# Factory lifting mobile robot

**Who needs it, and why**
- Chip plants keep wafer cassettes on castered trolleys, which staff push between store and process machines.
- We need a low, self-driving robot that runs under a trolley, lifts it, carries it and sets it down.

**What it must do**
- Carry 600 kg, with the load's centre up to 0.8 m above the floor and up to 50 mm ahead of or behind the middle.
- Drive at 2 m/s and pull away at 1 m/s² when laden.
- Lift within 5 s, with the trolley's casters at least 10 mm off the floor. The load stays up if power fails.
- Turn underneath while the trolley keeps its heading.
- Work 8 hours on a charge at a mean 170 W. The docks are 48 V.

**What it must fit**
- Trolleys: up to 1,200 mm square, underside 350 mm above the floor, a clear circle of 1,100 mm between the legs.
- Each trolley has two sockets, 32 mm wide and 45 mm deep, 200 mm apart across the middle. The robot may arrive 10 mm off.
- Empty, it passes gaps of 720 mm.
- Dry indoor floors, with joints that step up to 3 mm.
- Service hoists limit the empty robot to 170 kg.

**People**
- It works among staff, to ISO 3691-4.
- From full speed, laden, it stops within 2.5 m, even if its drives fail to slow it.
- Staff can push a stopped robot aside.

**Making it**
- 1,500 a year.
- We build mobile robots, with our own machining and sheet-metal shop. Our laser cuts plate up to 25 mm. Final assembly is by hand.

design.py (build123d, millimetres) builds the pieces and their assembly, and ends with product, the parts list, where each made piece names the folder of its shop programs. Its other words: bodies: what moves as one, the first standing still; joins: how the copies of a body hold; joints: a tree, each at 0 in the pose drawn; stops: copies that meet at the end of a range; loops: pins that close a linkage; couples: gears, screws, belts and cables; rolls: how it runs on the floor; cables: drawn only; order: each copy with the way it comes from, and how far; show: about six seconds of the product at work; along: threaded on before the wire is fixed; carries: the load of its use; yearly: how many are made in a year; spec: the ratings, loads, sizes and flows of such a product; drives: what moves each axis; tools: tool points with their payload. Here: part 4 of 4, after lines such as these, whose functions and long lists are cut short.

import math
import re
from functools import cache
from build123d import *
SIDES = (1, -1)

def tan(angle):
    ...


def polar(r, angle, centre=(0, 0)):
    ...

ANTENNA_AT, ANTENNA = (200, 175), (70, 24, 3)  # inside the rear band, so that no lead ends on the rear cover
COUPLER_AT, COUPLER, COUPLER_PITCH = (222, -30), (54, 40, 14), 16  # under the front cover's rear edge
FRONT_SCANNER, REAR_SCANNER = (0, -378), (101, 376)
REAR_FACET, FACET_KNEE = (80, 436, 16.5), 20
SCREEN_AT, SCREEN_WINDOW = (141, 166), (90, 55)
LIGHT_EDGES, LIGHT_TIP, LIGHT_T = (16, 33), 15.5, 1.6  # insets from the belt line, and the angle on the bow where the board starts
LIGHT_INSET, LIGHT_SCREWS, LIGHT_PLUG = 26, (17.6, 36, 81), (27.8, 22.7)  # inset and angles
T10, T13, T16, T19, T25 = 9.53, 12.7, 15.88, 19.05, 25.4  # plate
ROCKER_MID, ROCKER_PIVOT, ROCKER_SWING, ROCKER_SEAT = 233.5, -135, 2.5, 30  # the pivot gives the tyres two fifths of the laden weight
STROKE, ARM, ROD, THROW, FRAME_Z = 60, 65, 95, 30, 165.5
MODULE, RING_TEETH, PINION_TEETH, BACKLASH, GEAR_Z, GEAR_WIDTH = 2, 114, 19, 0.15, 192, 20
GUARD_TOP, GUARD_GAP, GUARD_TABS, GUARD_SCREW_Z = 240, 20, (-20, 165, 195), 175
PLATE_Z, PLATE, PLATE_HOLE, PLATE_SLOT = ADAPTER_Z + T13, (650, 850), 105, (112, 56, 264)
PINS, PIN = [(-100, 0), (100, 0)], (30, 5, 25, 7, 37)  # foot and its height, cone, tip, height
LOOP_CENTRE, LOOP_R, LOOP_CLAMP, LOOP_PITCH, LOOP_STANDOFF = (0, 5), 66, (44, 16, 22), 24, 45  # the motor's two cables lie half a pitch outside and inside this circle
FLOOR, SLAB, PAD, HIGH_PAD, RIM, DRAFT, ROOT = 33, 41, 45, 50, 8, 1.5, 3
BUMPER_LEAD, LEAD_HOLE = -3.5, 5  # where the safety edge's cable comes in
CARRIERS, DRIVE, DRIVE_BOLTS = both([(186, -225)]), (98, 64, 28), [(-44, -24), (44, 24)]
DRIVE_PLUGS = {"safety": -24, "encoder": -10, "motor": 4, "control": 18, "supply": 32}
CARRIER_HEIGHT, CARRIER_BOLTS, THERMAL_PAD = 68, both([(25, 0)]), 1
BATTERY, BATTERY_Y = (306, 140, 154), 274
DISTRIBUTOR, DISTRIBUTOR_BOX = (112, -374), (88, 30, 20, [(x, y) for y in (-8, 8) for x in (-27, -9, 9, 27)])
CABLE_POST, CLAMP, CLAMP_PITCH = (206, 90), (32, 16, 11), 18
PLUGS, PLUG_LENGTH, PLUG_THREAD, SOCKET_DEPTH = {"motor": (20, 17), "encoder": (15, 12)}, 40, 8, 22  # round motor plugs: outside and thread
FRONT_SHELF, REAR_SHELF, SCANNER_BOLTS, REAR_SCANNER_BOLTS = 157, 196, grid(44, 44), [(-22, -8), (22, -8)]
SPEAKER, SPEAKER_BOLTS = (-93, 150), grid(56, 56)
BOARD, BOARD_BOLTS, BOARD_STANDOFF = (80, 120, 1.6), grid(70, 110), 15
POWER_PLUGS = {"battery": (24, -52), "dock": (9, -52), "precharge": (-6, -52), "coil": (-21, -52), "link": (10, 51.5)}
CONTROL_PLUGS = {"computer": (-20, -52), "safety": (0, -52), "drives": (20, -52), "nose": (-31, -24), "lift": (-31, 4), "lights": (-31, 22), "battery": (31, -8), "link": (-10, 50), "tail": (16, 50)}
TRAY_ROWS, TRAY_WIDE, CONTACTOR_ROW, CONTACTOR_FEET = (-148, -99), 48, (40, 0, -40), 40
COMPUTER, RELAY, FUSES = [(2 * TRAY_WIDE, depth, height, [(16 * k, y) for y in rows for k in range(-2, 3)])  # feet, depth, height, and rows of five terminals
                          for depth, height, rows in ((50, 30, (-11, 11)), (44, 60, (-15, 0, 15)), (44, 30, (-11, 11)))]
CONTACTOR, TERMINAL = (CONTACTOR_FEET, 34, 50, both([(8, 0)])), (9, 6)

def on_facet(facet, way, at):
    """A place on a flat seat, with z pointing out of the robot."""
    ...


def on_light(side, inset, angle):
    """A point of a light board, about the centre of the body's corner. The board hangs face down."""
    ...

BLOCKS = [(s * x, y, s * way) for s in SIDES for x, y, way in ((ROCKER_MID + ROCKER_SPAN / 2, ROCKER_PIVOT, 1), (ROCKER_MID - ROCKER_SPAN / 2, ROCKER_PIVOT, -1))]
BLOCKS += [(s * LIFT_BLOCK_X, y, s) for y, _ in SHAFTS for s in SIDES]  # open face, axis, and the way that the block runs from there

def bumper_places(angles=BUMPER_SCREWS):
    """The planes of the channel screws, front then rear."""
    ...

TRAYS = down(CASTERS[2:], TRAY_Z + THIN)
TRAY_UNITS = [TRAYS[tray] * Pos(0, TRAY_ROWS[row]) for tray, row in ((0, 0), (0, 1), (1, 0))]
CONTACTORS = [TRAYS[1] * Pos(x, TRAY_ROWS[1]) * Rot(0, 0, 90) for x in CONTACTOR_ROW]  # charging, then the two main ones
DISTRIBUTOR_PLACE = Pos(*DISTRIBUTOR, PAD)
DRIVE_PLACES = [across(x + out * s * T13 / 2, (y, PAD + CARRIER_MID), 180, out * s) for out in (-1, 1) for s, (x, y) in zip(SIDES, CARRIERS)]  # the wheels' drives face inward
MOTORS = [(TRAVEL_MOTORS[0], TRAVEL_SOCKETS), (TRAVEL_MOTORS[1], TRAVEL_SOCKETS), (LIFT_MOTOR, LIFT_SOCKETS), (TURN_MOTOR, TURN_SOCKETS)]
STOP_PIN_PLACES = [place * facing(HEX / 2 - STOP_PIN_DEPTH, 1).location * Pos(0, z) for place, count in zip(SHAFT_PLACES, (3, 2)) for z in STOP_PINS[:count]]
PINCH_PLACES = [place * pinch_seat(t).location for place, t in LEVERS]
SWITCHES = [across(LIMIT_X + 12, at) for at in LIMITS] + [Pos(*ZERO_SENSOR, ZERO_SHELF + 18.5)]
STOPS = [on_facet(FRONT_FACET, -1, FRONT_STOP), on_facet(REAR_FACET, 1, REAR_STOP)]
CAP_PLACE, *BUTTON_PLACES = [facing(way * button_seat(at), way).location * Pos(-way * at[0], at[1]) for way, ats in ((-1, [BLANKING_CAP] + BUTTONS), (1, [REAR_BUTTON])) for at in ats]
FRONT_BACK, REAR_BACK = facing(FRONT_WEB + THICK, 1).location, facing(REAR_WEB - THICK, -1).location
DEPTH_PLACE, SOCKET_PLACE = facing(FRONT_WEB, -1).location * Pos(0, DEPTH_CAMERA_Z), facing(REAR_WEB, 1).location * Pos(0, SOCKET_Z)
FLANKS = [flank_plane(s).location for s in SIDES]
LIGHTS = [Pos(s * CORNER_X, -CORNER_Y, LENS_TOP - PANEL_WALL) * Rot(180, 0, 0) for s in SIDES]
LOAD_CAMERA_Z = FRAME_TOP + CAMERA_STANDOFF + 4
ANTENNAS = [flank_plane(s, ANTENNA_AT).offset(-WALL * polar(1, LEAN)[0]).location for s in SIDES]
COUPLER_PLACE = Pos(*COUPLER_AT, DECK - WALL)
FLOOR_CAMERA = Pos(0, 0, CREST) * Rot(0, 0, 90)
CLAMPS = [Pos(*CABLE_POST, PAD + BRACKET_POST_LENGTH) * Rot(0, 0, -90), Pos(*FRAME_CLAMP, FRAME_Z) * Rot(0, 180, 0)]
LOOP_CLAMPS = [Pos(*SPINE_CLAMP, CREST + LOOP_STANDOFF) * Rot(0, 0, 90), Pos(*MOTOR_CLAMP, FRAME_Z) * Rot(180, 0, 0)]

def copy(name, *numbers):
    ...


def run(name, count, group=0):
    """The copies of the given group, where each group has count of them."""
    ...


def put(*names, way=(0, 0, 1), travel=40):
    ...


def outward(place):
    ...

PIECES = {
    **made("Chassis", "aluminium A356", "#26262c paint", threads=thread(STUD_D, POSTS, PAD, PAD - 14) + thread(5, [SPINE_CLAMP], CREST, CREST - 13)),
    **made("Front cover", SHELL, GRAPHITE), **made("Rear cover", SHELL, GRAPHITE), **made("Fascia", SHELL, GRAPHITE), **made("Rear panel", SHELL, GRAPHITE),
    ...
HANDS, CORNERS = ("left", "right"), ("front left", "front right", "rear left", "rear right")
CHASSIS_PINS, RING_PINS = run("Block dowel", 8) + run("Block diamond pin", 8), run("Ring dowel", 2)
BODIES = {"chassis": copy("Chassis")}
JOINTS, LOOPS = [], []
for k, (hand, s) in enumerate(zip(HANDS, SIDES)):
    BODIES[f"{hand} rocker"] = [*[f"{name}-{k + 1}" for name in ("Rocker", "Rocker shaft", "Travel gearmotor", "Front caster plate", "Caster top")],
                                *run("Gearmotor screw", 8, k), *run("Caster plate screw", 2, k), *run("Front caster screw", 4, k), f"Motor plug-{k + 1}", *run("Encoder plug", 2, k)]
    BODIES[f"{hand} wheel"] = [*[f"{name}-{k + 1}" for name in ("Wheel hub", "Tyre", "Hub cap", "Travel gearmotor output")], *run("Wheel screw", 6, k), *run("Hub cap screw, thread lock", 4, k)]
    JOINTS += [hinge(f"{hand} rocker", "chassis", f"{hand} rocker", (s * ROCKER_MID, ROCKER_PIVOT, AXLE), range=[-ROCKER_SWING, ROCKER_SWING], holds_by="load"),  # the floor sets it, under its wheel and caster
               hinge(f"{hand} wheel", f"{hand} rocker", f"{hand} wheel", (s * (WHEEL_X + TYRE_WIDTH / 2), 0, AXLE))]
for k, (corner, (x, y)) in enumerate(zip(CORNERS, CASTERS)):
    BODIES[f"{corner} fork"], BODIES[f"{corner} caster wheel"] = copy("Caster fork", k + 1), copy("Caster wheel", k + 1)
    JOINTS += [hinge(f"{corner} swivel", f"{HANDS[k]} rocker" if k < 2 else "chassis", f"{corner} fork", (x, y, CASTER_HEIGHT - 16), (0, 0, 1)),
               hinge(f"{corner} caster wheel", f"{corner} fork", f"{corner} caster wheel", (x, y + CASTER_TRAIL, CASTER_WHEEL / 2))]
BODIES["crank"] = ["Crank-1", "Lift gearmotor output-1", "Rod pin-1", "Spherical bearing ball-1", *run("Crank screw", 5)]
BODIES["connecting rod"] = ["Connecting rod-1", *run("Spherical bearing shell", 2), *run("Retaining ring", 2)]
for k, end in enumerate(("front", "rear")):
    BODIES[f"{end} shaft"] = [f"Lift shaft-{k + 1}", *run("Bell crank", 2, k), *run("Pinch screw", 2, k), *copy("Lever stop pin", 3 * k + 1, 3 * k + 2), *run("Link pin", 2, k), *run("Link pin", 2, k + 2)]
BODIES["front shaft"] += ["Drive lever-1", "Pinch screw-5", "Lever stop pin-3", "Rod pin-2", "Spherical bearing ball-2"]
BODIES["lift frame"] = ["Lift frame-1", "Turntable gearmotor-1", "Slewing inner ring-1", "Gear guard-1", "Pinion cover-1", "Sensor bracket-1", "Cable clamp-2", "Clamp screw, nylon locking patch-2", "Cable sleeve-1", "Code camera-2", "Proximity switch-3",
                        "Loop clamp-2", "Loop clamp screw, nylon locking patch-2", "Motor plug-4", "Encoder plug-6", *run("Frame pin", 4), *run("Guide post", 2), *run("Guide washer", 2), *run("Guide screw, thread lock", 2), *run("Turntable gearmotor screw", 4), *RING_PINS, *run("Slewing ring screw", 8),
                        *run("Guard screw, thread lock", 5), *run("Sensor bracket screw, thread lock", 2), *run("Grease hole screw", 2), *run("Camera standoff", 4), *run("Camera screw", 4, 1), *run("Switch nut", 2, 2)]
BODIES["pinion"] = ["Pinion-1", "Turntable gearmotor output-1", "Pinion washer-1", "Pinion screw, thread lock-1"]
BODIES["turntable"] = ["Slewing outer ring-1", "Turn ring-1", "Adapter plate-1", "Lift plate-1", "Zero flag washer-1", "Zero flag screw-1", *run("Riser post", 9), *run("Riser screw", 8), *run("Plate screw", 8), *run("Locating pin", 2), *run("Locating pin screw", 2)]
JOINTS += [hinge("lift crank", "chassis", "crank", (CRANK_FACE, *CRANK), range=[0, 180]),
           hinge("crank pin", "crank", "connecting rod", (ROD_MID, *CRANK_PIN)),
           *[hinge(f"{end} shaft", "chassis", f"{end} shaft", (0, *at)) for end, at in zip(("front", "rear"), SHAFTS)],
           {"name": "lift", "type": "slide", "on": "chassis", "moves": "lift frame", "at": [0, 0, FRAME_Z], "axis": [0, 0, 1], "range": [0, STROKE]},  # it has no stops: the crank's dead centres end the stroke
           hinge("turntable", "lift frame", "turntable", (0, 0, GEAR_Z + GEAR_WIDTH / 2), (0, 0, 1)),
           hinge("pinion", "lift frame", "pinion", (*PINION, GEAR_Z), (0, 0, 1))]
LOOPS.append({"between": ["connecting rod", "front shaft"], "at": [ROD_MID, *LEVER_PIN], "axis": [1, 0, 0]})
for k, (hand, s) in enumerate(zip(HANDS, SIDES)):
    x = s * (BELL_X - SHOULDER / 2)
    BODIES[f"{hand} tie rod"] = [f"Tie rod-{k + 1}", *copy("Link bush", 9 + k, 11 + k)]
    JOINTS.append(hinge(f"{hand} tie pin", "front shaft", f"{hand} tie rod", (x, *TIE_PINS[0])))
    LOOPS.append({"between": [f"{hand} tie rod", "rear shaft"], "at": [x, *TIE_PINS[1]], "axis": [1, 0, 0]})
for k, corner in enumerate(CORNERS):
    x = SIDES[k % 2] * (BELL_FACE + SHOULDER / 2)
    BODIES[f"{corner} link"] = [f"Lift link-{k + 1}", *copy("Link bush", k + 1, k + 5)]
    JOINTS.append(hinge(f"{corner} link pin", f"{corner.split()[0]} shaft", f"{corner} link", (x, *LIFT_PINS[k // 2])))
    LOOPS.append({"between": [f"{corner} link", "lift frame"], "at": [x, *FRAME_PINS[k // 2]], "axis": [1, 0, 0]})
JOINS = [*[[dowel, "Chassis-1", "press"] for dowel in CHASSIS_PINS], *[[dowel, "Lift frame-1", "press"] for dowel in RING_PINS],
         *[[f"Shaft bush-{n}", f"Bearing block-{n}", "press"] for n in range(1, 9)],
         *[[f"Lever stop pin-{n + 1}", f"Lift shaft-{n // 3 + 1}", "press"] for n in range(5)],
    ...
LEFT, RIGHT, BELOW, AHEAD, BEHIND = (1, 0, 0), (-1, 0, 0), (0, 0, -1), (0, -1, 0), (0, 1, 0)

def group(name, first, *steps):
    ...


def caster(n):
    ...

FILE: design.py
def block_groups(numbers):
    return [group(f"block {n}", f"Bearing block-{n}", put(f"Shaft bush-{n}", way=(-BLOCKS[n - 1][2], 0, 0))) for n in numbers]


def blocks_on(numbers):
    return [put(f"@block {n}", way=(BLOCKS[n - 1][2], 0, 0)) for n in numbers]


def switch_steps(n, way):
    back = tuple(-v for v in way)
    return [put(f"Proximity switch-{n}", way=way, travel=60), put(f"Switch nut-{2 * n - 1}", way=way), put(f"Switch nut-{2 * n}", way=back, travel=50)]


def button_steps(body, nut, place, *between):
    way = outward(place)
    return [*[put(piece, way=way, travel=60) for piece in (*between, body)], put(nut, way=tuple(-v for v in way), travel=50)]


ORDER = [*block_groups(range(1, 9))]

for k, (hand, s) in enumerate(zip(HANDS, SIDES)):
    n, out, inward = k + 1, (s, 0, 0), (-s, 0, 0)
    ORDER += [group(f"{hand} wheel", f"Wheel hub-{n}", put(f"Tyre-{n}", way=out, travel=50)),
              group(f"{hand} rocker", f"Rocker-{n}", put(f"Rocker shaft-{n}", way=LEFT, travel=60), *blocks_on((2 * k + 1, 2 * k + 2)),
                    put(f"Travel gearmotor-{n}", f"Travel gearmotor output-{n}", way=inward, travel=80), put(run("Gearmotor screw", 8, k), way=out),
                    put(f"Motor plug-{n}", run("Encoder plug", 2, k), way=out, travel=15),
                    put(f"@{hand} wheel", way=out), put(run("Wheel screw", 6, k), way=out, travel=60), put(f"Hub cap-{n}", way=out), put(run("Hub cap screw, thread lock", 4, k), way=out),
                    put(f"Front caster plate-{n}", way=BELOW), put(run("Caster plate screw", 2, k), way=BELOW), put(caster(n), way=BELOW), put(run("Front caster screw", 4, k), way=BELOW, travel=90)),
              group(f"{hand} rear caster", caster(n + 2), put(f"Rear caster plate-{n}"), put(run("Rear caster screw", 4, k), way=BELOW, travel=90)),
              group(f"{hand} tie rod", f"Tie rod-{n}", put(copy("Link bush", 9 + k, 11 + k), way=out)),
              group(f"{hand} front crank", f"Bell crank-{n}", put(f"@{hand} tie rod", way=inward), put(f"Link pin-{n + 4}", way=inward, travel=50)),
              group(f"tower {n}", f"Guide tower-{n}", put(f"Guide bush-{n}", travel=50)),
              group(f"{hand} drives", f"Drive carrier-{n}", *[step for m, way in ((n, inward), (n + 2, out)) for step in (put(f"Thermal pad-{m}", way=way), put(f"Servo drive-{m}", way=way), put(run("Drive screw", 2, m - 1), way=way))])]
ORDER += [group(f"link {k + 1}", f"Lift link-{k + 1}", put(copy("Link bush", k + 1, k + 5), way=(-SIDES[k % 2], 0, 0))) for k in range(4)]
ORDER += [group("rod", "Connecting rod-1", *[put(f"Spherical bearing shell-{n}", f"Spherical bearing ball-{n}", way=RIGHT) for n in (1, 2)], put(run("Retaining ring", 2), way=RIGHT))]
for k, end in enumerate(("front", "rear")):
    pin_way, steps = outward(STOP_PIN_PLACES[0]), []
    if not k:
        steps = [put("Lever stop pin-3", way=pin_way), put("Drive lever-1", way=RIGHT, travel=130), put("Pinch screw-5", way=outward(PINCH_PLACES[4]))]
    steps.append(put(copy("Lever stop pin", 3 * k + 1, 3 * k + 2), way=pin_way))
    for n, hand, out in zip((2 * k + 1, 2 * k + 2), HANDS, (LEFT, RIGHT)):
        steps += [put(f"Bell crank-{n}" if k else f"@{hand} front crank", way=out), put(f"Pinch screw-{n}", way=outward(PINCH_PLACES[n - 1])), put(f"@link {n}", way=out), put(f"Link pin-{n}", way=out, travel=50)]
    ORDER.append(group(f"{end} shaft", f"Lift shaft-{k + 1}", *steps, *blocks_on((2 * k + 5, 2 * k + 6))))
ORDER += [
    group("lift drive", ["Lift gearmotor-1", "Lift gearmotor output-1"], put("Crank-1", way=RIGHT), put(run("Crank screw", 5), way=RIGHT), put("@rod", way=RIGHT), put("Rod pin-1", way=RIGHT, travel=50),
          put("Motor plug-3", "Encoder plug-5", way=LEFT, travel=15)),
    group("limit switches", "Limit bracket-1", *switch_steps(1, LEFT), *switch_steps(2, LEFT)),
    group("zero switch", "Sensor bracket-1", *switch_steps(3, (0, 0, 1))),
    group("lift frame", "Lift frame-1", put("Cable sleeve-1", "Cable clamp-2", way=BELOW), put("Clamp screw, nylon locking patch-2", way=BELOW), put(run("Guide post", 2), way=BELOW), put(run("Guide washer", 2)), put(run("Guide screw, thread lock", 2)),
          put("Turntable gearmotor-1", "Turntable gearmotor output-1", way=BELOW, travel=60), put(run("Turntable gearmotor screw", 4)),
          put("Motor plug-4", "Encoder plug-6", way=BEHIND, travel=15), put("Loop clamp-2", way=BELOW), put("Loop clamp screw, nylon locking patch-2", way=BELOW), put(RING_PINS),
          put("Slewing inner ring-1", "Slewing outer ring-1"), put(run("Slewing ring screw", 8), travel=60), put("Pinion-1"), put("Pinion washer-1"), put("Pinion screw, thread lock-1"),
          put("Gear guard-1", travel=80), *[put(f"Guard screw, thread lock-{k + 1}", way=(*polar(1, a), 0), travel=15) for k, a in enumerate(GUARD_TABS)], put("Pinion cover-1", travel=70), put(copy("Guard screw, thread lock", 4, 5)),
          put("@zero switch", travel=70), put(run("Sensor bracket screw, thread lock", 2)), put(run("Grease hole screw", 2), way=AHEAD, travel=15),
          put(run("Camera standoff", 4), travel=80), put("Code camera-2", travel=70), put(run("Camera screw", 4, 1))),
    group("fascia", "Fascia-1", *[step for k in range(4) for step in button_steps(f"Panel button-{k + 1}", f"Panel button nut-{k + 1}", BUTTON_PLACES[k])],
          *button_steps("Blanking cap-1", "Panel button nut-6", CAP_PLACE)),
    group("front end", "Front bracket-1", put("Front scanner-1"), put(run("Scanner screw", 4), way=BELOW, travel=15), put("Depth camera-1", "Depth camera window-1", way=AHEAD),
          put(run("Depth camera screw", 2), way=BEHIND), put("@fascia", way=AHEAD, travel=90), put(run("Panel screw", 4), way=BEHIND),
          *button_steps("Stop button-1", "Stop button nut-1", STOPS[0], "Front stop collar-1")),
    group("rear panel", "Rear panel-1", put("Screen-1", way=tuple(-v for v in outward(STOPS[1]))), *button_steps("Stop button-2", "Stop button nut-2", STOPS[1], "Rear stop collar-1"),
          *button_steps("Panel button-5", "Panel button nut-5", BUTTON_PLACES[4])),
    group("rear end", "Rear bracket-1", put(copy("Clinch nut", *range(13, 17)), way=BEHIND), put("Grommet-1", way=AHEAD), put("Charging socket-1", run("Charging contact", 2), way=BEHIND), put(run("Socket screw", 2), way=AHEAD), put("Speaker-1", way=AHEAD), put(run("Speaker screw", 4), way=AHEAD),
          put("@rear panel", way=BEHIND, travel=90), put(copy("Panel screw", *range(5, 12)), way=AHEAD), put("Rear scanner-1", "Rear scanner window-1"), put(copy("Scanner screw", 5, 6), way=BELOW, travel=15)),
    group("front cover", "Front cover-1", put("Left lens-1", "Right lens-1", way=BELOW), put("Left light board-1", "Right light board-1", way=BELOW), put(run("Light screw", 6), way=BELOW),
          *button_steps("Brake release button-1", "Panel button nut-7", FLANKS[0]), *button_steps("Restart button-1", "Panel button nut-8", FLANKS[1]), put("Cover coupler-1", way=BELOW)),
    group("rear band", "Rear band-1", put("Antenna-1", way=RIGHT), put("Antenna-2", way=LEFT)),
    group("left tray", "Electronics tray-1", put(run("Clinch nut", 4), way=BELOW)), group("right tray", "Electronics tray-2", put(copy("Clinch nut", *range(5, 13)), way=BELOW)),
    group("retainer", "Battery retainer-1", put("Battery pad-1", way=BELOW, travel=170)),
    group("adapter", "Adapter plate-1", put("Riser post-9", way=BELOW), put("Zero flag washer-1", way=BELOW), put("Zero flag screw-1", way=BELOW, travel=60)),
    group("plate", "Lift plate-1", put(run("Locating pin", 2)), put(run("Locating pin screw", 2), way=BELOW)),

    # The motors are plugged on the bench, and the front cover's lamps and buttons are wired to its coupler there. The coupler's three plugs go in from behind,
    # once that cover is down and before the rear cover, which has no lead. Every other cable is plugged once both of its ends are in; the order lists pieces only
    {"put": ["Chassis-1"]}, put(CHASSIS_PINS, travel=60), put("Code camera-1", "Loop standoff-1", travel=80), put(run("Camera screw", 4), travel=70), put("Loop clamp-1"), put("Loop clamp screw, nylon locking patch-1"),
    put("Sensor distributor-1", travel=60), put(run("Distributor screw", 2), travel=60), put("@tower 1", travel=70), put("@tower 2", travel=70), put(run("Tower screw", 8), travel=140),
    put("@left rocker", travel=220), put("@right rocker", travel=220), put(run("Block screw", 8), travel=170),
    put("@rear shaft", travel=200), put("@front shaft", travel=200), put(run("Block screw", 8, 1), travel=170), put("Link pin-7", way=RIGHT), put("Link pin-8", way=LEFT),
    put("@lift drive", travel=200), put(run("Lift gearmotor screw", 6), travel=170), put("Rod pin-2", way=RIGHT, travel=45), put("@limit switches", travel=170), put(run("Limit bracket screw, thread lock", 2), travel=170),
    put("@lift frame", travel=160), put(copy("Frame pin", 1, 3), way=LEFT, travel=45), put(copy("Frame pin", 2, 4), way=RIGHT, travel=45),
    put(run("Wheel arch", 2), travel=180), put(run("Long post", 4), travel=190),
    put("@left rear caster", travel=120), put("@right rear caster", travel=120), put(run("Caster mount screw", 8), travel=60), put("@left tray", travel=120), put("@right tray", travel=120),
    put(run("Board standoff", 8)), put("Controller board-1", "Power board-1"), put(run("Board screw", 8)),
    put("Navigation computer-1", "Safety relay-1", "Fuse block-1", run("Contactor", 3), travel=80), put(run("Unit screw", 12), travel=80),
    put(run("Short post", 6), run("Duct post", 4), run("Tip post", 2), run("Bracket post", 3), travel=190), put("Cable clamp-1"), put("Clamp screw, nylon locking patch-1"),
    *[{"put": [f"Cable duct-{k + 1}"], "path": [[0, 0, 1], [-10 * s, 0, 0], [0, 0, 120]]} for k, s in enumerate(SIDES)], put(run("Duct screw, nylon locking patch", 4), travel=120),
    *[put(f"@{hand} drives", travel=200) for hand in HANDS], put(run("Carrier screw", 4), travel=170),
    put("Bumper channel-1", way=AHEAD), put("Bumper channel-2", way=BEHIND), *[put(f"Channel screw, thread lock-{k + 1}", way=outward(plane.location), travel=15) for k, plane in enumerate(bumper_places())],
    put("Bumper strip-1", way=AHEAD), put("Bumper strip-2", way=BEHIND),
    {"put": ["@rear band"], "path": [[0, 0, 1], [0, 60, 0], [0, 0, 200]]}, *[{"put": [name], "path": [[0, 0, 1], [20 * s, -30, 0], [0, 0, 200]]} for name, s in zip(("Left front band-1", "Right front band-1"), SIDES)],
    put(run("Band screw, nylon locking patch", 4), travel=80), put("@front end", travel=200), put("@rear end", travel=200), put(run("Bracket screw, thread lock", 10), travel=200),
    put("Battery-1", travel=220), put("@retainer", travel=220), put(run("Retainer screw, thread lock", 4), travel=220),
    {"put": ["@front cover"], "path": [[0, -3.5, 0], [0, 0, 150]]}, put("Rear cover-1", travel=100), put(run("Cover screw, nylon locking patch", 8), travel=80),
    put("Turn ring-1", travel=70), put(run("Riser post", 8), travel=60), put("@adapter", travel=70), put(run("Riser screw", 8), travel=90), put("@plate"), put(run("Plate screw", 8)),
]


# ---- Cables ----
# Between ducts, tray and clamps the runs are laced into looms with ties, which are left out
UP, BEND, SPANS = (0, 0, 1), 3.3, (50, 34, 34)  # radius of a tied bend, in diameters; radii of the free bends at a wheel's motor
RED_LEAD, BLACK_LEAD, MOTOR_LEAD, SIGNAL_LEAD, DATA_LEAD, SAFETY_LEAD = [f"{colour} rubber" for colour in ("red", "black", "orange", "grey", "green", "yellow")]


def port(place, at, way=UP):
    """A terminal on a placed unit, and the way that its cable leaves."""
    point = (place * Pos(*at)).position
    return point, (place * Pos(Vector(at) + way)).position - point


def corners_of(start, legs, end):
    """Legs such as "z150 x40y-20 x y": along Z to 150, aslant to x 40 and y -20, then along X and Y to the end's own places.
    A bare number, first or last, is the straight that leaves a slanted terminal."""
    legs, corners, ends = legs.split(), [start[0]], [end[0]]
    if legs and legs[0].isdigit():
        corners.append(start[0] + start[1] * int(legs.pop(0)))
    if legs and legs[-1].isdigit():
        ends.insert(0, end[0] + end[1] * int(legs.pop()))
    for leg in legs[:-1]:
        here = dict(zip("xyz", corners[-1]))
        here |= {axis: float(to) if to else getattr(ends[0], axis.upper()) for axis, to in re.findall(r"([xyz])([-\d]*)", leg)}
        corners.append(Vector(*here.values()))
    return corners + ends


def points_of(body, points):
    return [[body, [round(v, 2) for v in at], [round(v, 3) for v in way]] for at, way in points]


def laid(d, body, start, legs, end):
    """The points of a run that is tied to one body, with a round bend at each corner."""
    corners, points = corners_of(start, legs, end), [start]
    for before, corner, after in zip(corners, corners[1:], corners[2:]):
        inward, onward = (corner - before).normalized(), (after - corner).normalized()
        tangent = BEND * d * tan(inward.get_angle(onward) / 2)
        points += [(corner - inward * tangent, inward), (corner + onward * tangent, onward)]
    points.append((end[0], -end[1]))
    kept = [p for p, following in zip(points, points[1:]) if p is start or (following[0] - p[0]).dot(p[1]) > 1.5 and (p[0] - start[0]).length > 1.5]
    return points_of(body, kept + points[-1:])


def cable(d, finish, start, legs, end, body="chassis", then=()):
    """then: the points that follow, on to a moving body."""
    return {"d": d, "finish": finish, "through": laid(d, body, start, legs, end) + list(then)}


def terminal(place, unit, n):
    """One of the studs or sockets on a unit's top."""
    return port(place, (*unit[3][n], unit[2] + TERMINAL[1]))


def computer(n):
    return terminal(TRAY_UNITS[0], COMPUTER, n)


def relay(n):
    return terminal(TRAY_UNITS[1], RELAY, n)


def fuse(n):
    """0 to 4 are the fused ways; behind them lie the feed and the return bar."""
    return terminal(TRAY_UNITS[2], FUSES, n)


def nose(n):
    return terminal(DISTRIBUTOR_PLACE, DISTRIBUTOR_BOX, n)


def stud(n, k):
    return terminal(CONTACTORS[n], CONTACTOR, k)


def lug(n, k, side):
    """A contactor's stud, left sideways toward its neighbour."""
    return port(CONTACTORS[n], (CONTACTOR[3][k][0], side * TERMINAL[0] / 2, CONTACTOR[2] + 4), (0, side, 0))


def coil(n):
    return port(CONTACTORS[n], (CONTACTOR_FEET / 2 - 5.5, 0, 40), LEFT)


def battery(x, y, way):
    return port(Pos(0, BATTERY_Y, PAD + BATTERY[2]), (x, y, 9), way)


def on_board(tray, at):
    return port(TRAYS[tray], (*at, BOARD_STANDOFF + BOARD[2] + 8.5))


def power(plug):
    return on_board(1, POWER_PLUGS[plug])


def control(plug):
    return on_board(0, CONTROL_PLUGS[plug])


def drive(n, plug, high=15):
    return port(DRIVE_PLACES[n] * Pos(0, 0, THERMAL_PAD), (DRIVE_PLUGS[plug], -DRIVE[1] / 2, high), AHEAD)


def back_of(place, depth):
    return port(place, (0, 0, -depth), BELOW)


def safety_edge(n):
    return port(bumper_places([BUMPER_LEAD])[n].location, (0, 0, 3.6), BELOW)


def light(n):
    (inset, angle), s = LIGHT_PLUG, SIDES[n]
    return port(LIGHTS[n] * Pos(*on_light(s, inset, angle), LIGHT_T + 3) * Rot(0, 0, -s * angle), (0, -4.4, 0), AHEAD)


def clamped(n, side, end):
    """Where a cable leaves a twin clamp, at its rear (end 1) or front."""
    return port(CLAMPS[n], (side * CLAMP_PITCH / 2, end * CLAMP[1] / 2, CLAMP[2] / 2), (0, end, 0))


def antenna(n):
    return port(ANTENNAS[n], (-ANTENNA[0] / 2, 0, -ANTENNA[2] / 2), RIGHT)


def coupler(k, end):
    """At the rear (end 1) are the sockets for the chassis's three cables, at the front the cover's own four leads."""
    x = COUPLER_PITCH * (k - 1) if end > 0 else COUPLER_PITCH * (k - 1.5) * 0.75
    return port(COUPLER_PLACE, (x, end * COUPLER[1] / 2, -COUPLER[2] / 2), (0, end, 0))


def plugged(n, k):
    """The back of a plug on the motor of drive n."""
    motor, sockets = MOTORS[n]
    return port(motor * sockets[k][1], (0, 0, PLUG_LENGTH))


def wheel_tie(n, k):
    """Where a wheel motor's cable is last tied: a quarter turn ahead of its plug, close to the rocker's pivot."""
    at, out = plugged(n, k)
    return at + (out + AHEAD) * SPANS[k], Vector(AHEAD)


def rocker_span(n, k):
    """The free bend that takes up the rocker's swing, 3.6 mm each way at the plug."""
    at, out = plugged(n, k)
    return points_of(f"{HANDS[n]} rocker", [(at, -out)])


def loop_clamped(n, k, end):
    """Where the turntable's motor (k 0) or encoder cable leaves a clamp of its loop; end 1 faces away from the loop."""
    return port(LOOP_CLAMPS[n], (-SIDES[k] * LOOP_PITCH / 2, end * LOOP_CLAMP[1] / 2, LOOP_CLAMP[2] / 2), (0, end, 0))


def free_loop(k):
    """From the clamp on the spine three quarters round to the clamp under the frame, and on to the turntable motor's plug.
    The cables are made to flex and twist. The loop opens like a turn of a spring as the lift rises, and keeps its radius of over 8 diameters."""
    # The whole loop hangs free; here each end goes with one body
    r, (low, ahead), (high, behind) = LOOP_R + SIDES[k] * LOOP_PITCH / 2, loop_clamped(0, k, -1), loop_clamped(1, k, -1)
    bow = [(Vector(*polar(r, angle, LOOP_CENTRE), z), Vector(*polar(1, angle + 90), 0)) for angle, z in ((-22.5, low.Z + 2), (112.5, high.Z - 2))]
    at, out = plugged(3, k)
    return points_of("chassis", [(low, ahead), bow[0]]) + points_of("lift frame", [bow[1], (high, -behind), loop_clamped(1, k, 1), (at, -out)])


def frame_loop(d, side, legs, end):
    """From the clamp on its post down to the clamp under the frame, and on from there: longest with the lift lowered."""
    at, out = clamped(1, -side, 1)
    return points_of("chassis", [clamped(0, side, -1)]) + points_of("lift frame", [(at + out * 10, -out), (at, -out)]) + laid(d, "lift frame", clamped(1, -side, -1), legs, end)


# Rails
#   The rear button works the battery's on/off input: off, both of its outlets are dead. The battery reports charge, temperature and faults on the CAN line.
#   48 V drive bus: battery (100 A fuse) - two main contactors in series - fuse block, 10 mm2, 95 A at peak. The power board precharges it through 100 ohm
#     and the block's 2 A way, and the controller reports ready only when the bus has reached the battery's voltage.
#     Each drive has a time-lag fuse and a cable of its own: wheels 30 A, 2 x 2.5 mm2 (20 A, 45 A for a second); lift and turntable 15 A, 2 x 1.5 mm2 (10 A, 25 A for a second).
#   48 V charge: socket - charge contactor - battery side of the main contactors, 10 mm2, 40 A; the socket is dead until the dock feeds its pilot pins.
#   48 V auxiliary: the battery's 5 A outlet (fused 4 A) or the pilot pins (fused 3 A) - power board. On the pilot pins alone, a dock or a hand charger wakes a flat robot.
#   48 V logic, 2 A (1.35 A used with all four brakes open), power board: the drives' processors and encoders; it stays on through a stop. It also feeds the safety relay's brake contacts.
#   48 V brakes, 0.25 A a coil: two circuits, one for the wheels and one for lift and turntable, each switched on both poles by the safety relay. The drives' brake outputs have no other supply.
#   24 V, 3 A (1.6 A used), power board: safety relay with contactor coils, scanners and safety encoders, code cameras, proximity switches, buttons, light boards.
#   12 V, 3 A (2 A used), power board: controller (3.3 V on its board), computer, screen; the computer feeds depth camera (5 V, USB) and speaker.
#   No two headers on the boards take the same plug, but for the two ends of the cable between them.
# Drives, on one CAN line from the controller, whose cable also carries the logic supply
#   Servo drives 1 and 2: left and right wheel; 3: lift; 4: turntable. Orange cable, screened: three phases (AWG 14 to the wheels, else AWG 16), earth and the brake pair; green cable: encoder.
# Safety relay, with two pulse-tested channels in yellow cables of their own that cross no board
#   Inputs: both stop buttons, both safety edges, the safe outputs of both scanners, each wheel's safety encoder, the contactors' mirror contacts, restart and brake release.
#   Two chains lead to the drives, one to the wheels' and one to those of lift and turntable. Each carries safe stop and safe torque off on two channels, and its brake supply.
#   From the safety encoders it switches the scanners' fields with the speed (2.5 m ahead at 2 m/s), holds 0.3 m/s in reverse or with a field muted, and knows standstill.
#   A stop is of category 1, monitored, and needs neither controller nor CAN: on the safe stop inputs the drives ramp down by themselves at 1.4 m/s2.
#     At standstill, or as soon as a wheel runs 0.2 m/s over the ramp, the relay opens safe torque off, both main contactors and both brake circuits; the springs then brake as hard.
#     From 2 m/s the laden robot stands after 1.7 m, and after 2.1 m if the drives fail to ramp.
#   The button on the left flank has two contacts. Pressed after standstill, with the torque off, it makes the relay feed the wheels' brake circuit and the release core that only their chain has,
#     for 30 s at most and up to 0.5 m/s; a button found pressed at a stop is a fault. The circuit of lift and turntable stays dead.
#   The controller has two 24 V outputs to it: ready, without which the contactors stay open, and the request to mute a field for docking.
# Controller inputs: lift limit switches and four buttons (distributor), turntable zero switch, dock, bus voltage, the safety relay's state.
# Controller outputs: light boards (cover coupler), button lamps (distributor), charge contactor and precharge (power board), ready and docking (safety relay).
# Computer: both scanners, depth camera, floor and load cameras, screen, speaker, antennas. There is no fan.
CABLES = [
    # Battery, contactors and charging
    cable(7, RED_LEAD, battery(-135, -14, RIGHT), "x y z", stud(0, 1)),
    cable(7, RED_LEAD, lug(0, 1, 1), "", lug(1, 1, -1)),
    cable(7, RED_LEAD, lug(1, 0, 1), "", lug(2, 0, -1)),
    cable(7, RED_LEAD, stud(2, 1), "z181 xy z", fuse(7)),
    cable(7, BLACK_LEAD, battery(-135, 0, RIGHT), "x-154 x-176z164 x y z", fuse(8)),
    cable(7, RED_LEAD, port(SOCKET_PLACE, (38, 16, -16), LEFT), "x-46 x-60y378 x-180 y344 xy328 y z", stud(0, 0)),
    cable(7, BLACK_LEAD, port(SOCKET_PLACE, (20, -21, -16), AHEAD), "z118 x-180 z182 y246 xy230 y z", fuse(9)),
    cable(4, BLACK_LEAD, port(SOCKET_PLACE, (0, -21, -16), AHEAD), "z110 x-188 z184 y x z", power("dock")),
    cable(5, BLACK_LEAD, battery(-135, 14, RIGHT), "x-154 x-164y268 x z174 yz160 z", power("battery")),
    cable(3, SIGNAL_LEAD, battery(-125, 22, BEHIND), "y372 z x y", back_of(BUTTON_PLACES[4], 24)),
    cable(3, SIGNAL_LEAD, battery(-105, 22, BEHIND), "y350 z158 x214 x224y332 x y z", control("battery")),
    cable(3, RED_LEAD, power("precharge"), "z142 y216 x z162 y z", fuse(0)),
    cable(3, SIGNAL_LEAD, power("coil"), "z146 y222 x-222 x-216z x y", coil(0)),
    cable(7, BLACK_LEAD, power("link"), "z152 x-192 x-180y352 x180 x192y x z", control("link")),
    # Motors with their brakes, and encoders
    cable(10, MOTOR_LEAD, drive(0, "motor"), "z157 xy-136 z y", wheel_tie(0, 0), then=rocker_span(0, 0)),
    cable(5, DATA_LEAD, drive(0, "encoder"), "z128 x196y-204 y-188 y-174z y-118 xy-92 y", wheel_tie(0, 1), then=rocker_span(0, 1)),
    cable(10, MOTOR_LEAD, drive(1, "motor"), "z157 xy-136 z y", wheel_tie(1, 0), then=rocker_span(1, 0)),
    cable(5, DATA_LEAD, drive(1, "encoder"), "z128 x-194y-186 y-124z xy-100 y", wheel_tie(1, 1), then=rocker_span(1, 1)),
    cable(9, MOTOR_LEAD, drive(2, "motor"), "z x170y-266 y x", plugged(2, 0)),
    cable(5, DATA_LEAD, drive(2, "encoder"), "z132 x162y-262 y-278 y-292z x148y x", plugged(2, 1)),
    cable(9, MOTOR_LEAD, drive(3, "motor"), "z146 y-142 x-138y x-116z124 x-52 x-30z x", loop_clamped(0, 0, 1), then=free_loop(0)),
    cable(5, DATA_LEAD, drive(3, "encoder"), "z134 x-172 y-218z116 y-130 x-120y-78 x-40 yz x", loop_clamped(0, 1, 1), then=free_loop(1)),
    # Supply and control of the drives; what crosses from side to side does so in the nose or behind the battery, clear of the lift
    cable(7, BLACK_LEAD, fuse(4), "z162 x-170y168 y216z114 y352 x170 y116 x242 z182 y x182 z142 xz124 z", drive(0, "supply")),
    cable(7, BLACK_LEAD, fuse(2), "z172 x-262y108 y-146 x-198y-210 x yz126 z", drive(1, "supply")),
    cable(6, BLACK_LEAD, fuse(3), "z188 x-242y112 y-196 x-204z150 y-356 x-148y-412 x38 y-310 y-290z130 x174 xy z", drive(2, "supply")),
    cable(6, BLACK_LEAD, fuse(1), "z146 x-264z160 y116z180 y-152 x-224y x-196 z146 xz134 z", drive(3, "supply")),
    cable(5, SIGNAL_LEAD, control("drives"), "z198 y194 x240y180 y-200 z158 xy-228 yz142 z", drive(2, "control", 19)),
    cable(5, SIGNAL_LEAD, drive(2, "control", 11), "z124 x186z142 y xz124 z", drive(0, "control", 11)),
    cable(5, SIGNAL_LEAD, drive(0, "control", 19), "z118 y-196z130 z158 y-292 x44 y-412 z114 x-134 y-394z132 y-270 xy z", drive(1, "control", 19)),
    cable(5, SIGNAL_LEAD, drive(1, "control", 11), "z124 x-186z142 y xz124 z", drive(3, "control", 11)),
    # Safety circuit: the two chains, the safety encoders, then contactors, buttons, edges and scanners
    cable(6, SAFETY_LEAD, relay(2), "z188 x266y148 y-150 y-172z166 x y-206 yz124 z", drive(0, "safety", 11)),
    cable(6, SAFETY_LEAD, drive(0, "safety", 19), "z142 y-292 x62 x38y-316 y-412 x-132 x-200y-344 y x z", drive(1, "safety", 19)),
    cable(6, SAFETY_LEAD, relay(3), "z198 y108 y84z174 y-162 xy z", drive(2, "safety", 19)),
    cable(6, SAFETY_LEAD, drive(2, "safety", 11), "z150 x160y-244 y-290 x46 y-370 y-386z134 x20y-412 x-126 x-172y-366 y-350 xy-318 y z", drive(3, "safety", 11)),
    cable(5, SAFETY_LEAD, relay(1), "z192 y142 x230y130 y-102 z154 xz94 z y", wheel_tie(0, 2), then=rocker_span(0, 2)),
    cable(5, SAFETY_LEAD, relay(0), "z186 x160y222 y286z122 y356 x-160 y176 x-228 z172 y-102 xz y", wheel_tie(1, 2), then=rocker_span(1, 2)),
    cable(4, SAFETY_LEAD, relay(5), "z182 x186y212 y222z172 z106 y322 x158y350 x-158 x-186y322 y230 x z y", coil(1)),
    cable(4, SAFETY_LEAD, relay(10), "z182 x188y226 x166 y280z128 y352 x-162 y224 x-260 xz y", coil(2)),
    cable(4, SAFETY_LEAD, relay(4), "z182 y-140 x250y-156 y-182 x232y-200 x184 y-246z136 y-292 x70 x36y-326 y-382 y-390z y-412 x-140 y-346 x y 4", back_of(STOPS[0], 42)),
    cable(4, SAFETY_LEAD, relay(14), "z182 xy254 y310 y328z y 4", back_of(STOPS[1], 42)),
    cable(3, SAFETY_LEAD, relay(9), "z172 x256z182 z196 y106 y84z174 y-178 x244z162 x218 x170y-226 y-302 x48 y-424 z70 x z y 16", safety_edge(0)),
    cable(3, SAFETY_LEAD, relay(11), "z186 x202y228 x158 y380 xz66 z y 16", safety_edge(1)),
    cable(4, SAFETY_LEAD, relay(8), "z182 y186z192 x240y176 y-178 x210z162 x164y-224 y-296 x56 x48z x y", port(Pos(*FRONT_SCANNER, FRONT_SHELF), (0, 39, 12), BEHIND)),
    cable(4, SAFETY_LEAD, relay(12), "z192 x158 y x144z x", port(Pos(*REAR_SCANNER, REAR_SHELF), (30, 8, 10), LEFT)),
    cable(5, SIGNAL_LEAD, control("safety"), "z140 x218z156 z186 xy z", relay(13)),
    # Front cover: three cables to its coupler, and its own leads, which are clipped to its inside and lie above all others
    cable(3, SAFETY_LEAD, relay(6), "z y160 xy130 y", coupler(1, 1)),
    cable(3, SAFETY_LEAD, relay(7), "z y160 xy130 y", coupler(2, 1)),
    cable(4, SIGNAL_LEAD, control("lights"), "z y160 xy130 y", coupler(0, 1)),
    cable(3, SAFETY_LEAD, coupler(3, -1), "y-126 x279y z x 3", back_of(FLANKS[0], 24)),
    cable(3, SAFETY_LEAD, coupler(0, -1), "y-184 x178y-210 x-178 x-223y x-280 z x 3", back_of(FLANKS[1], 24)),
    cable(4, SIGNAL_LEAD, coupler(2, -1), "y-186 y-218z183 y-250 xy-280 y-322 y-344z y 5", light(0)),
    cable(4, SIGNAL_LEAD, coupler(1, -1), "y-178 x178y-216 x-160 x-193z183 x y-322 y-344z y 5", light(1)),
    # Nose
    cable(6, SIGNAL_LEAD, control("nose"), "z150 x234 x262y244 z196 y-152 y-180z168 x248y-194 x232 x170y-256 y-308 yz102 z x", port(DISTRIBUTOR_PLACE, (38.5, 0, 14), LEFT)),
    cable(3, SIGNAL_LEAD, nose(0), "z88 y-406 x z y", back_of(BUTTON_PLACES[1], 24)),
    cable(3, SIGNAL_LEAD, nose(7), "z92 x86 y-404 x-72 z x y", back_of(BUTTON_PLACES[0], 24)),
    cable(3, SIGNAL_LEAD, nose(1), "z84 y-410 x z y", back_of(BUTTON_PLACES[2], 24)),
    cable(3, SIGNAL_LEAD, nose(2), "z112 xz118 z y", back_of(BUTTON_PLACES[3], 24)),
    cable(3, SIGNAL_LEAD, nose(4), "z82 x36 y-408 x-136 yz x", back_of(SWITCHES[0], 40)),
    cable(3, SIGNAL_LEAD, nose(5), "z x80 y-412 x-140 y x", back_of(SWITCHES[1], 40)),
    # Lift frame
    cable(3, SIGNAL_LEAD, control("lift"), "z178 y252 x224y230 y z x", clamped(0, 1, 1), then=frame_loop(3, 1, "y z", back_of(SWITCHES[2], 40))),
    cable(4, DATA_LEAD, computer(2), "z y x", clamped(0, -1, 1), then=frame_loop(4, -1, "y22 yz163 x z", port(Pos(0, 0, LOAD_CAMERA_Z), (20, 0, -48), BELOW))),
    # Computer
    cable(5, BLACK_LEAD, control("computer"), "z150 x194z170 y xz146 z", computer(6)),
    cable(4, DATA_LEAD, computer(0), "z152 y100 z x156 y46 x y", port(FLOOR_CAMERA, (28, 0, 24), LEFT)),
    cable(4, DATA_LEAD, computer(3), "z160 y108 x266y92 y-162 x176y-252 y-306 x142 x70y x56 x46z x", port(Pos(*FRONT_SCANNER, FRONT_SHELF), (39, 0, 12), LEFT)),
    cable(4, DATA_LEAD, computer(4), "z154 y-168 x166y-268 y-314 x136y-344 x108 x46y-406 z116 x z y", back_of(DEPTH_PLACE, 0)),
    cable(4, DATA_LEAD, computer(8), "z146 x224z172 y288 x164y348 y z x", port(Pos(*REAR_SCANNER, REAR_SHELF), (30, -8, 10), LEFT)),
    cable(4, DATA_LEAD, computer(9), "z166 x280y172 y220 x224 y284 xy348 y360 y370z y 4", port(on_facet(REAR_FACET, 1, SCREEN_AT), (-25, 10, -13), BELOW)),
    cable(3, SIGNAL_LEAD, control("tail"), "z146 x228 x220y352 x yz 4", port(on_facet(REAR_FACET, 1, SCREEN_AT), (-25, -10, -13), BELOW)),
    cable(3, SIGNAL_LEAD, computer(5), "z148 x166 z120 y x z", port(REAR_BACK * Pos(*SPEAKER), (0, -20, 22), AHEAD)),
    cable(3, BLACK_LEAD, computer(1), "z142 y154z160 x232z x y", antenna(0)),
    cable(3, BLACK_LEAD, computer(7), "z148 x222y170 x176 z112 y358 x-300 y154 z162 xz y", antenna(1)),
]

product = {
    "name": "Under-rack lifting mobile robot, 600 kg",
    "yearly": 1500,
    "pieces": PIECES, "bodies": BODIES, "joins": JOINS, "joints": JOINTS, "loops": LOOPS, "cables": CABLES, "order": ORDER,
    "stops": [{"joint": f"{hand} rocker", "at": at, "between": [f"Rocker-{k + 1}", "Chassis-1"]} for k, hand in enumerate(HANDS) for at in (-ROCKER_SWING, ROCKER_SWING)],
    "couples": [{"follows": "pinion", "drive": "turntable", "ratio": -RING_TEETH / PINION_TEETH, "between": ["Pinion-1", "Slewing outer ring-1"]}],
    "drives": [*[{"joint": f"{hand} wheel", "by": [f"Travel gearmotor-{k + 1}", f"Travel gearmotor output-{k + 1}"], "rated": 30.5, "peak": 91, "speed": 1275, "brake": True} for k, hand in enumerate(HANDS)],
               {"joint": "lift crank", "by": ["Lift gearmotor-1", "Lift gearmotor output-1"], "rated": 280, "peak": 600, "speed": 60, "brake": True},
               {"joint": "turntable", "by": ["Turntable gearmotor-1", "Turntable gearmotor output-1"], "rated": 120, "peak": 360, "speed": 90, "brake": True}],
    "tools": [{"on": "Lift plate-1", "at": [0, 0, PLATE_Z + T13], "payload_kg": 600}],
    "carries": [{"on": ["Lift plate-1"], "newtons": 5900}],
    "rolls": {"along": [0, -1, 0], "wheels": [[f"{hand} wheel", f"Tyre-{k + 1}"] for k, hand in enumerate(HANDS)] + [[f"{corner} caster wheel", f"Caster wheel-{k + 1}"] for k, corner in enumerate(CORNERS)]},
    "show": [{"move": {"roll": 500}, "seconds": 1.5}, {"light": True, "move": {"lift crank": 180}, "seconds": 2}, {"move": {"turntable": 180}, "seconds": 2}, {"move": {"roll": 0}, "seconds": 1.5}, {"move": {"lift crank": 0}, "seconds": 1.5}],
    # The height is over the locating pins, and the watts are the mean of a shift: the motors alone are rated 2300
    "spec": {"size": [650, 940, PLATE_Z + T13 + PIN[4]], "grams": 150000, "volts": 48, "watts": 170, "run_hours": 8,
             "work": [{"drive": "lift crank", "by": "motor", "out": "lift", "travel": STROKE, "newtons": 5900, "rated": 280000}]},
}
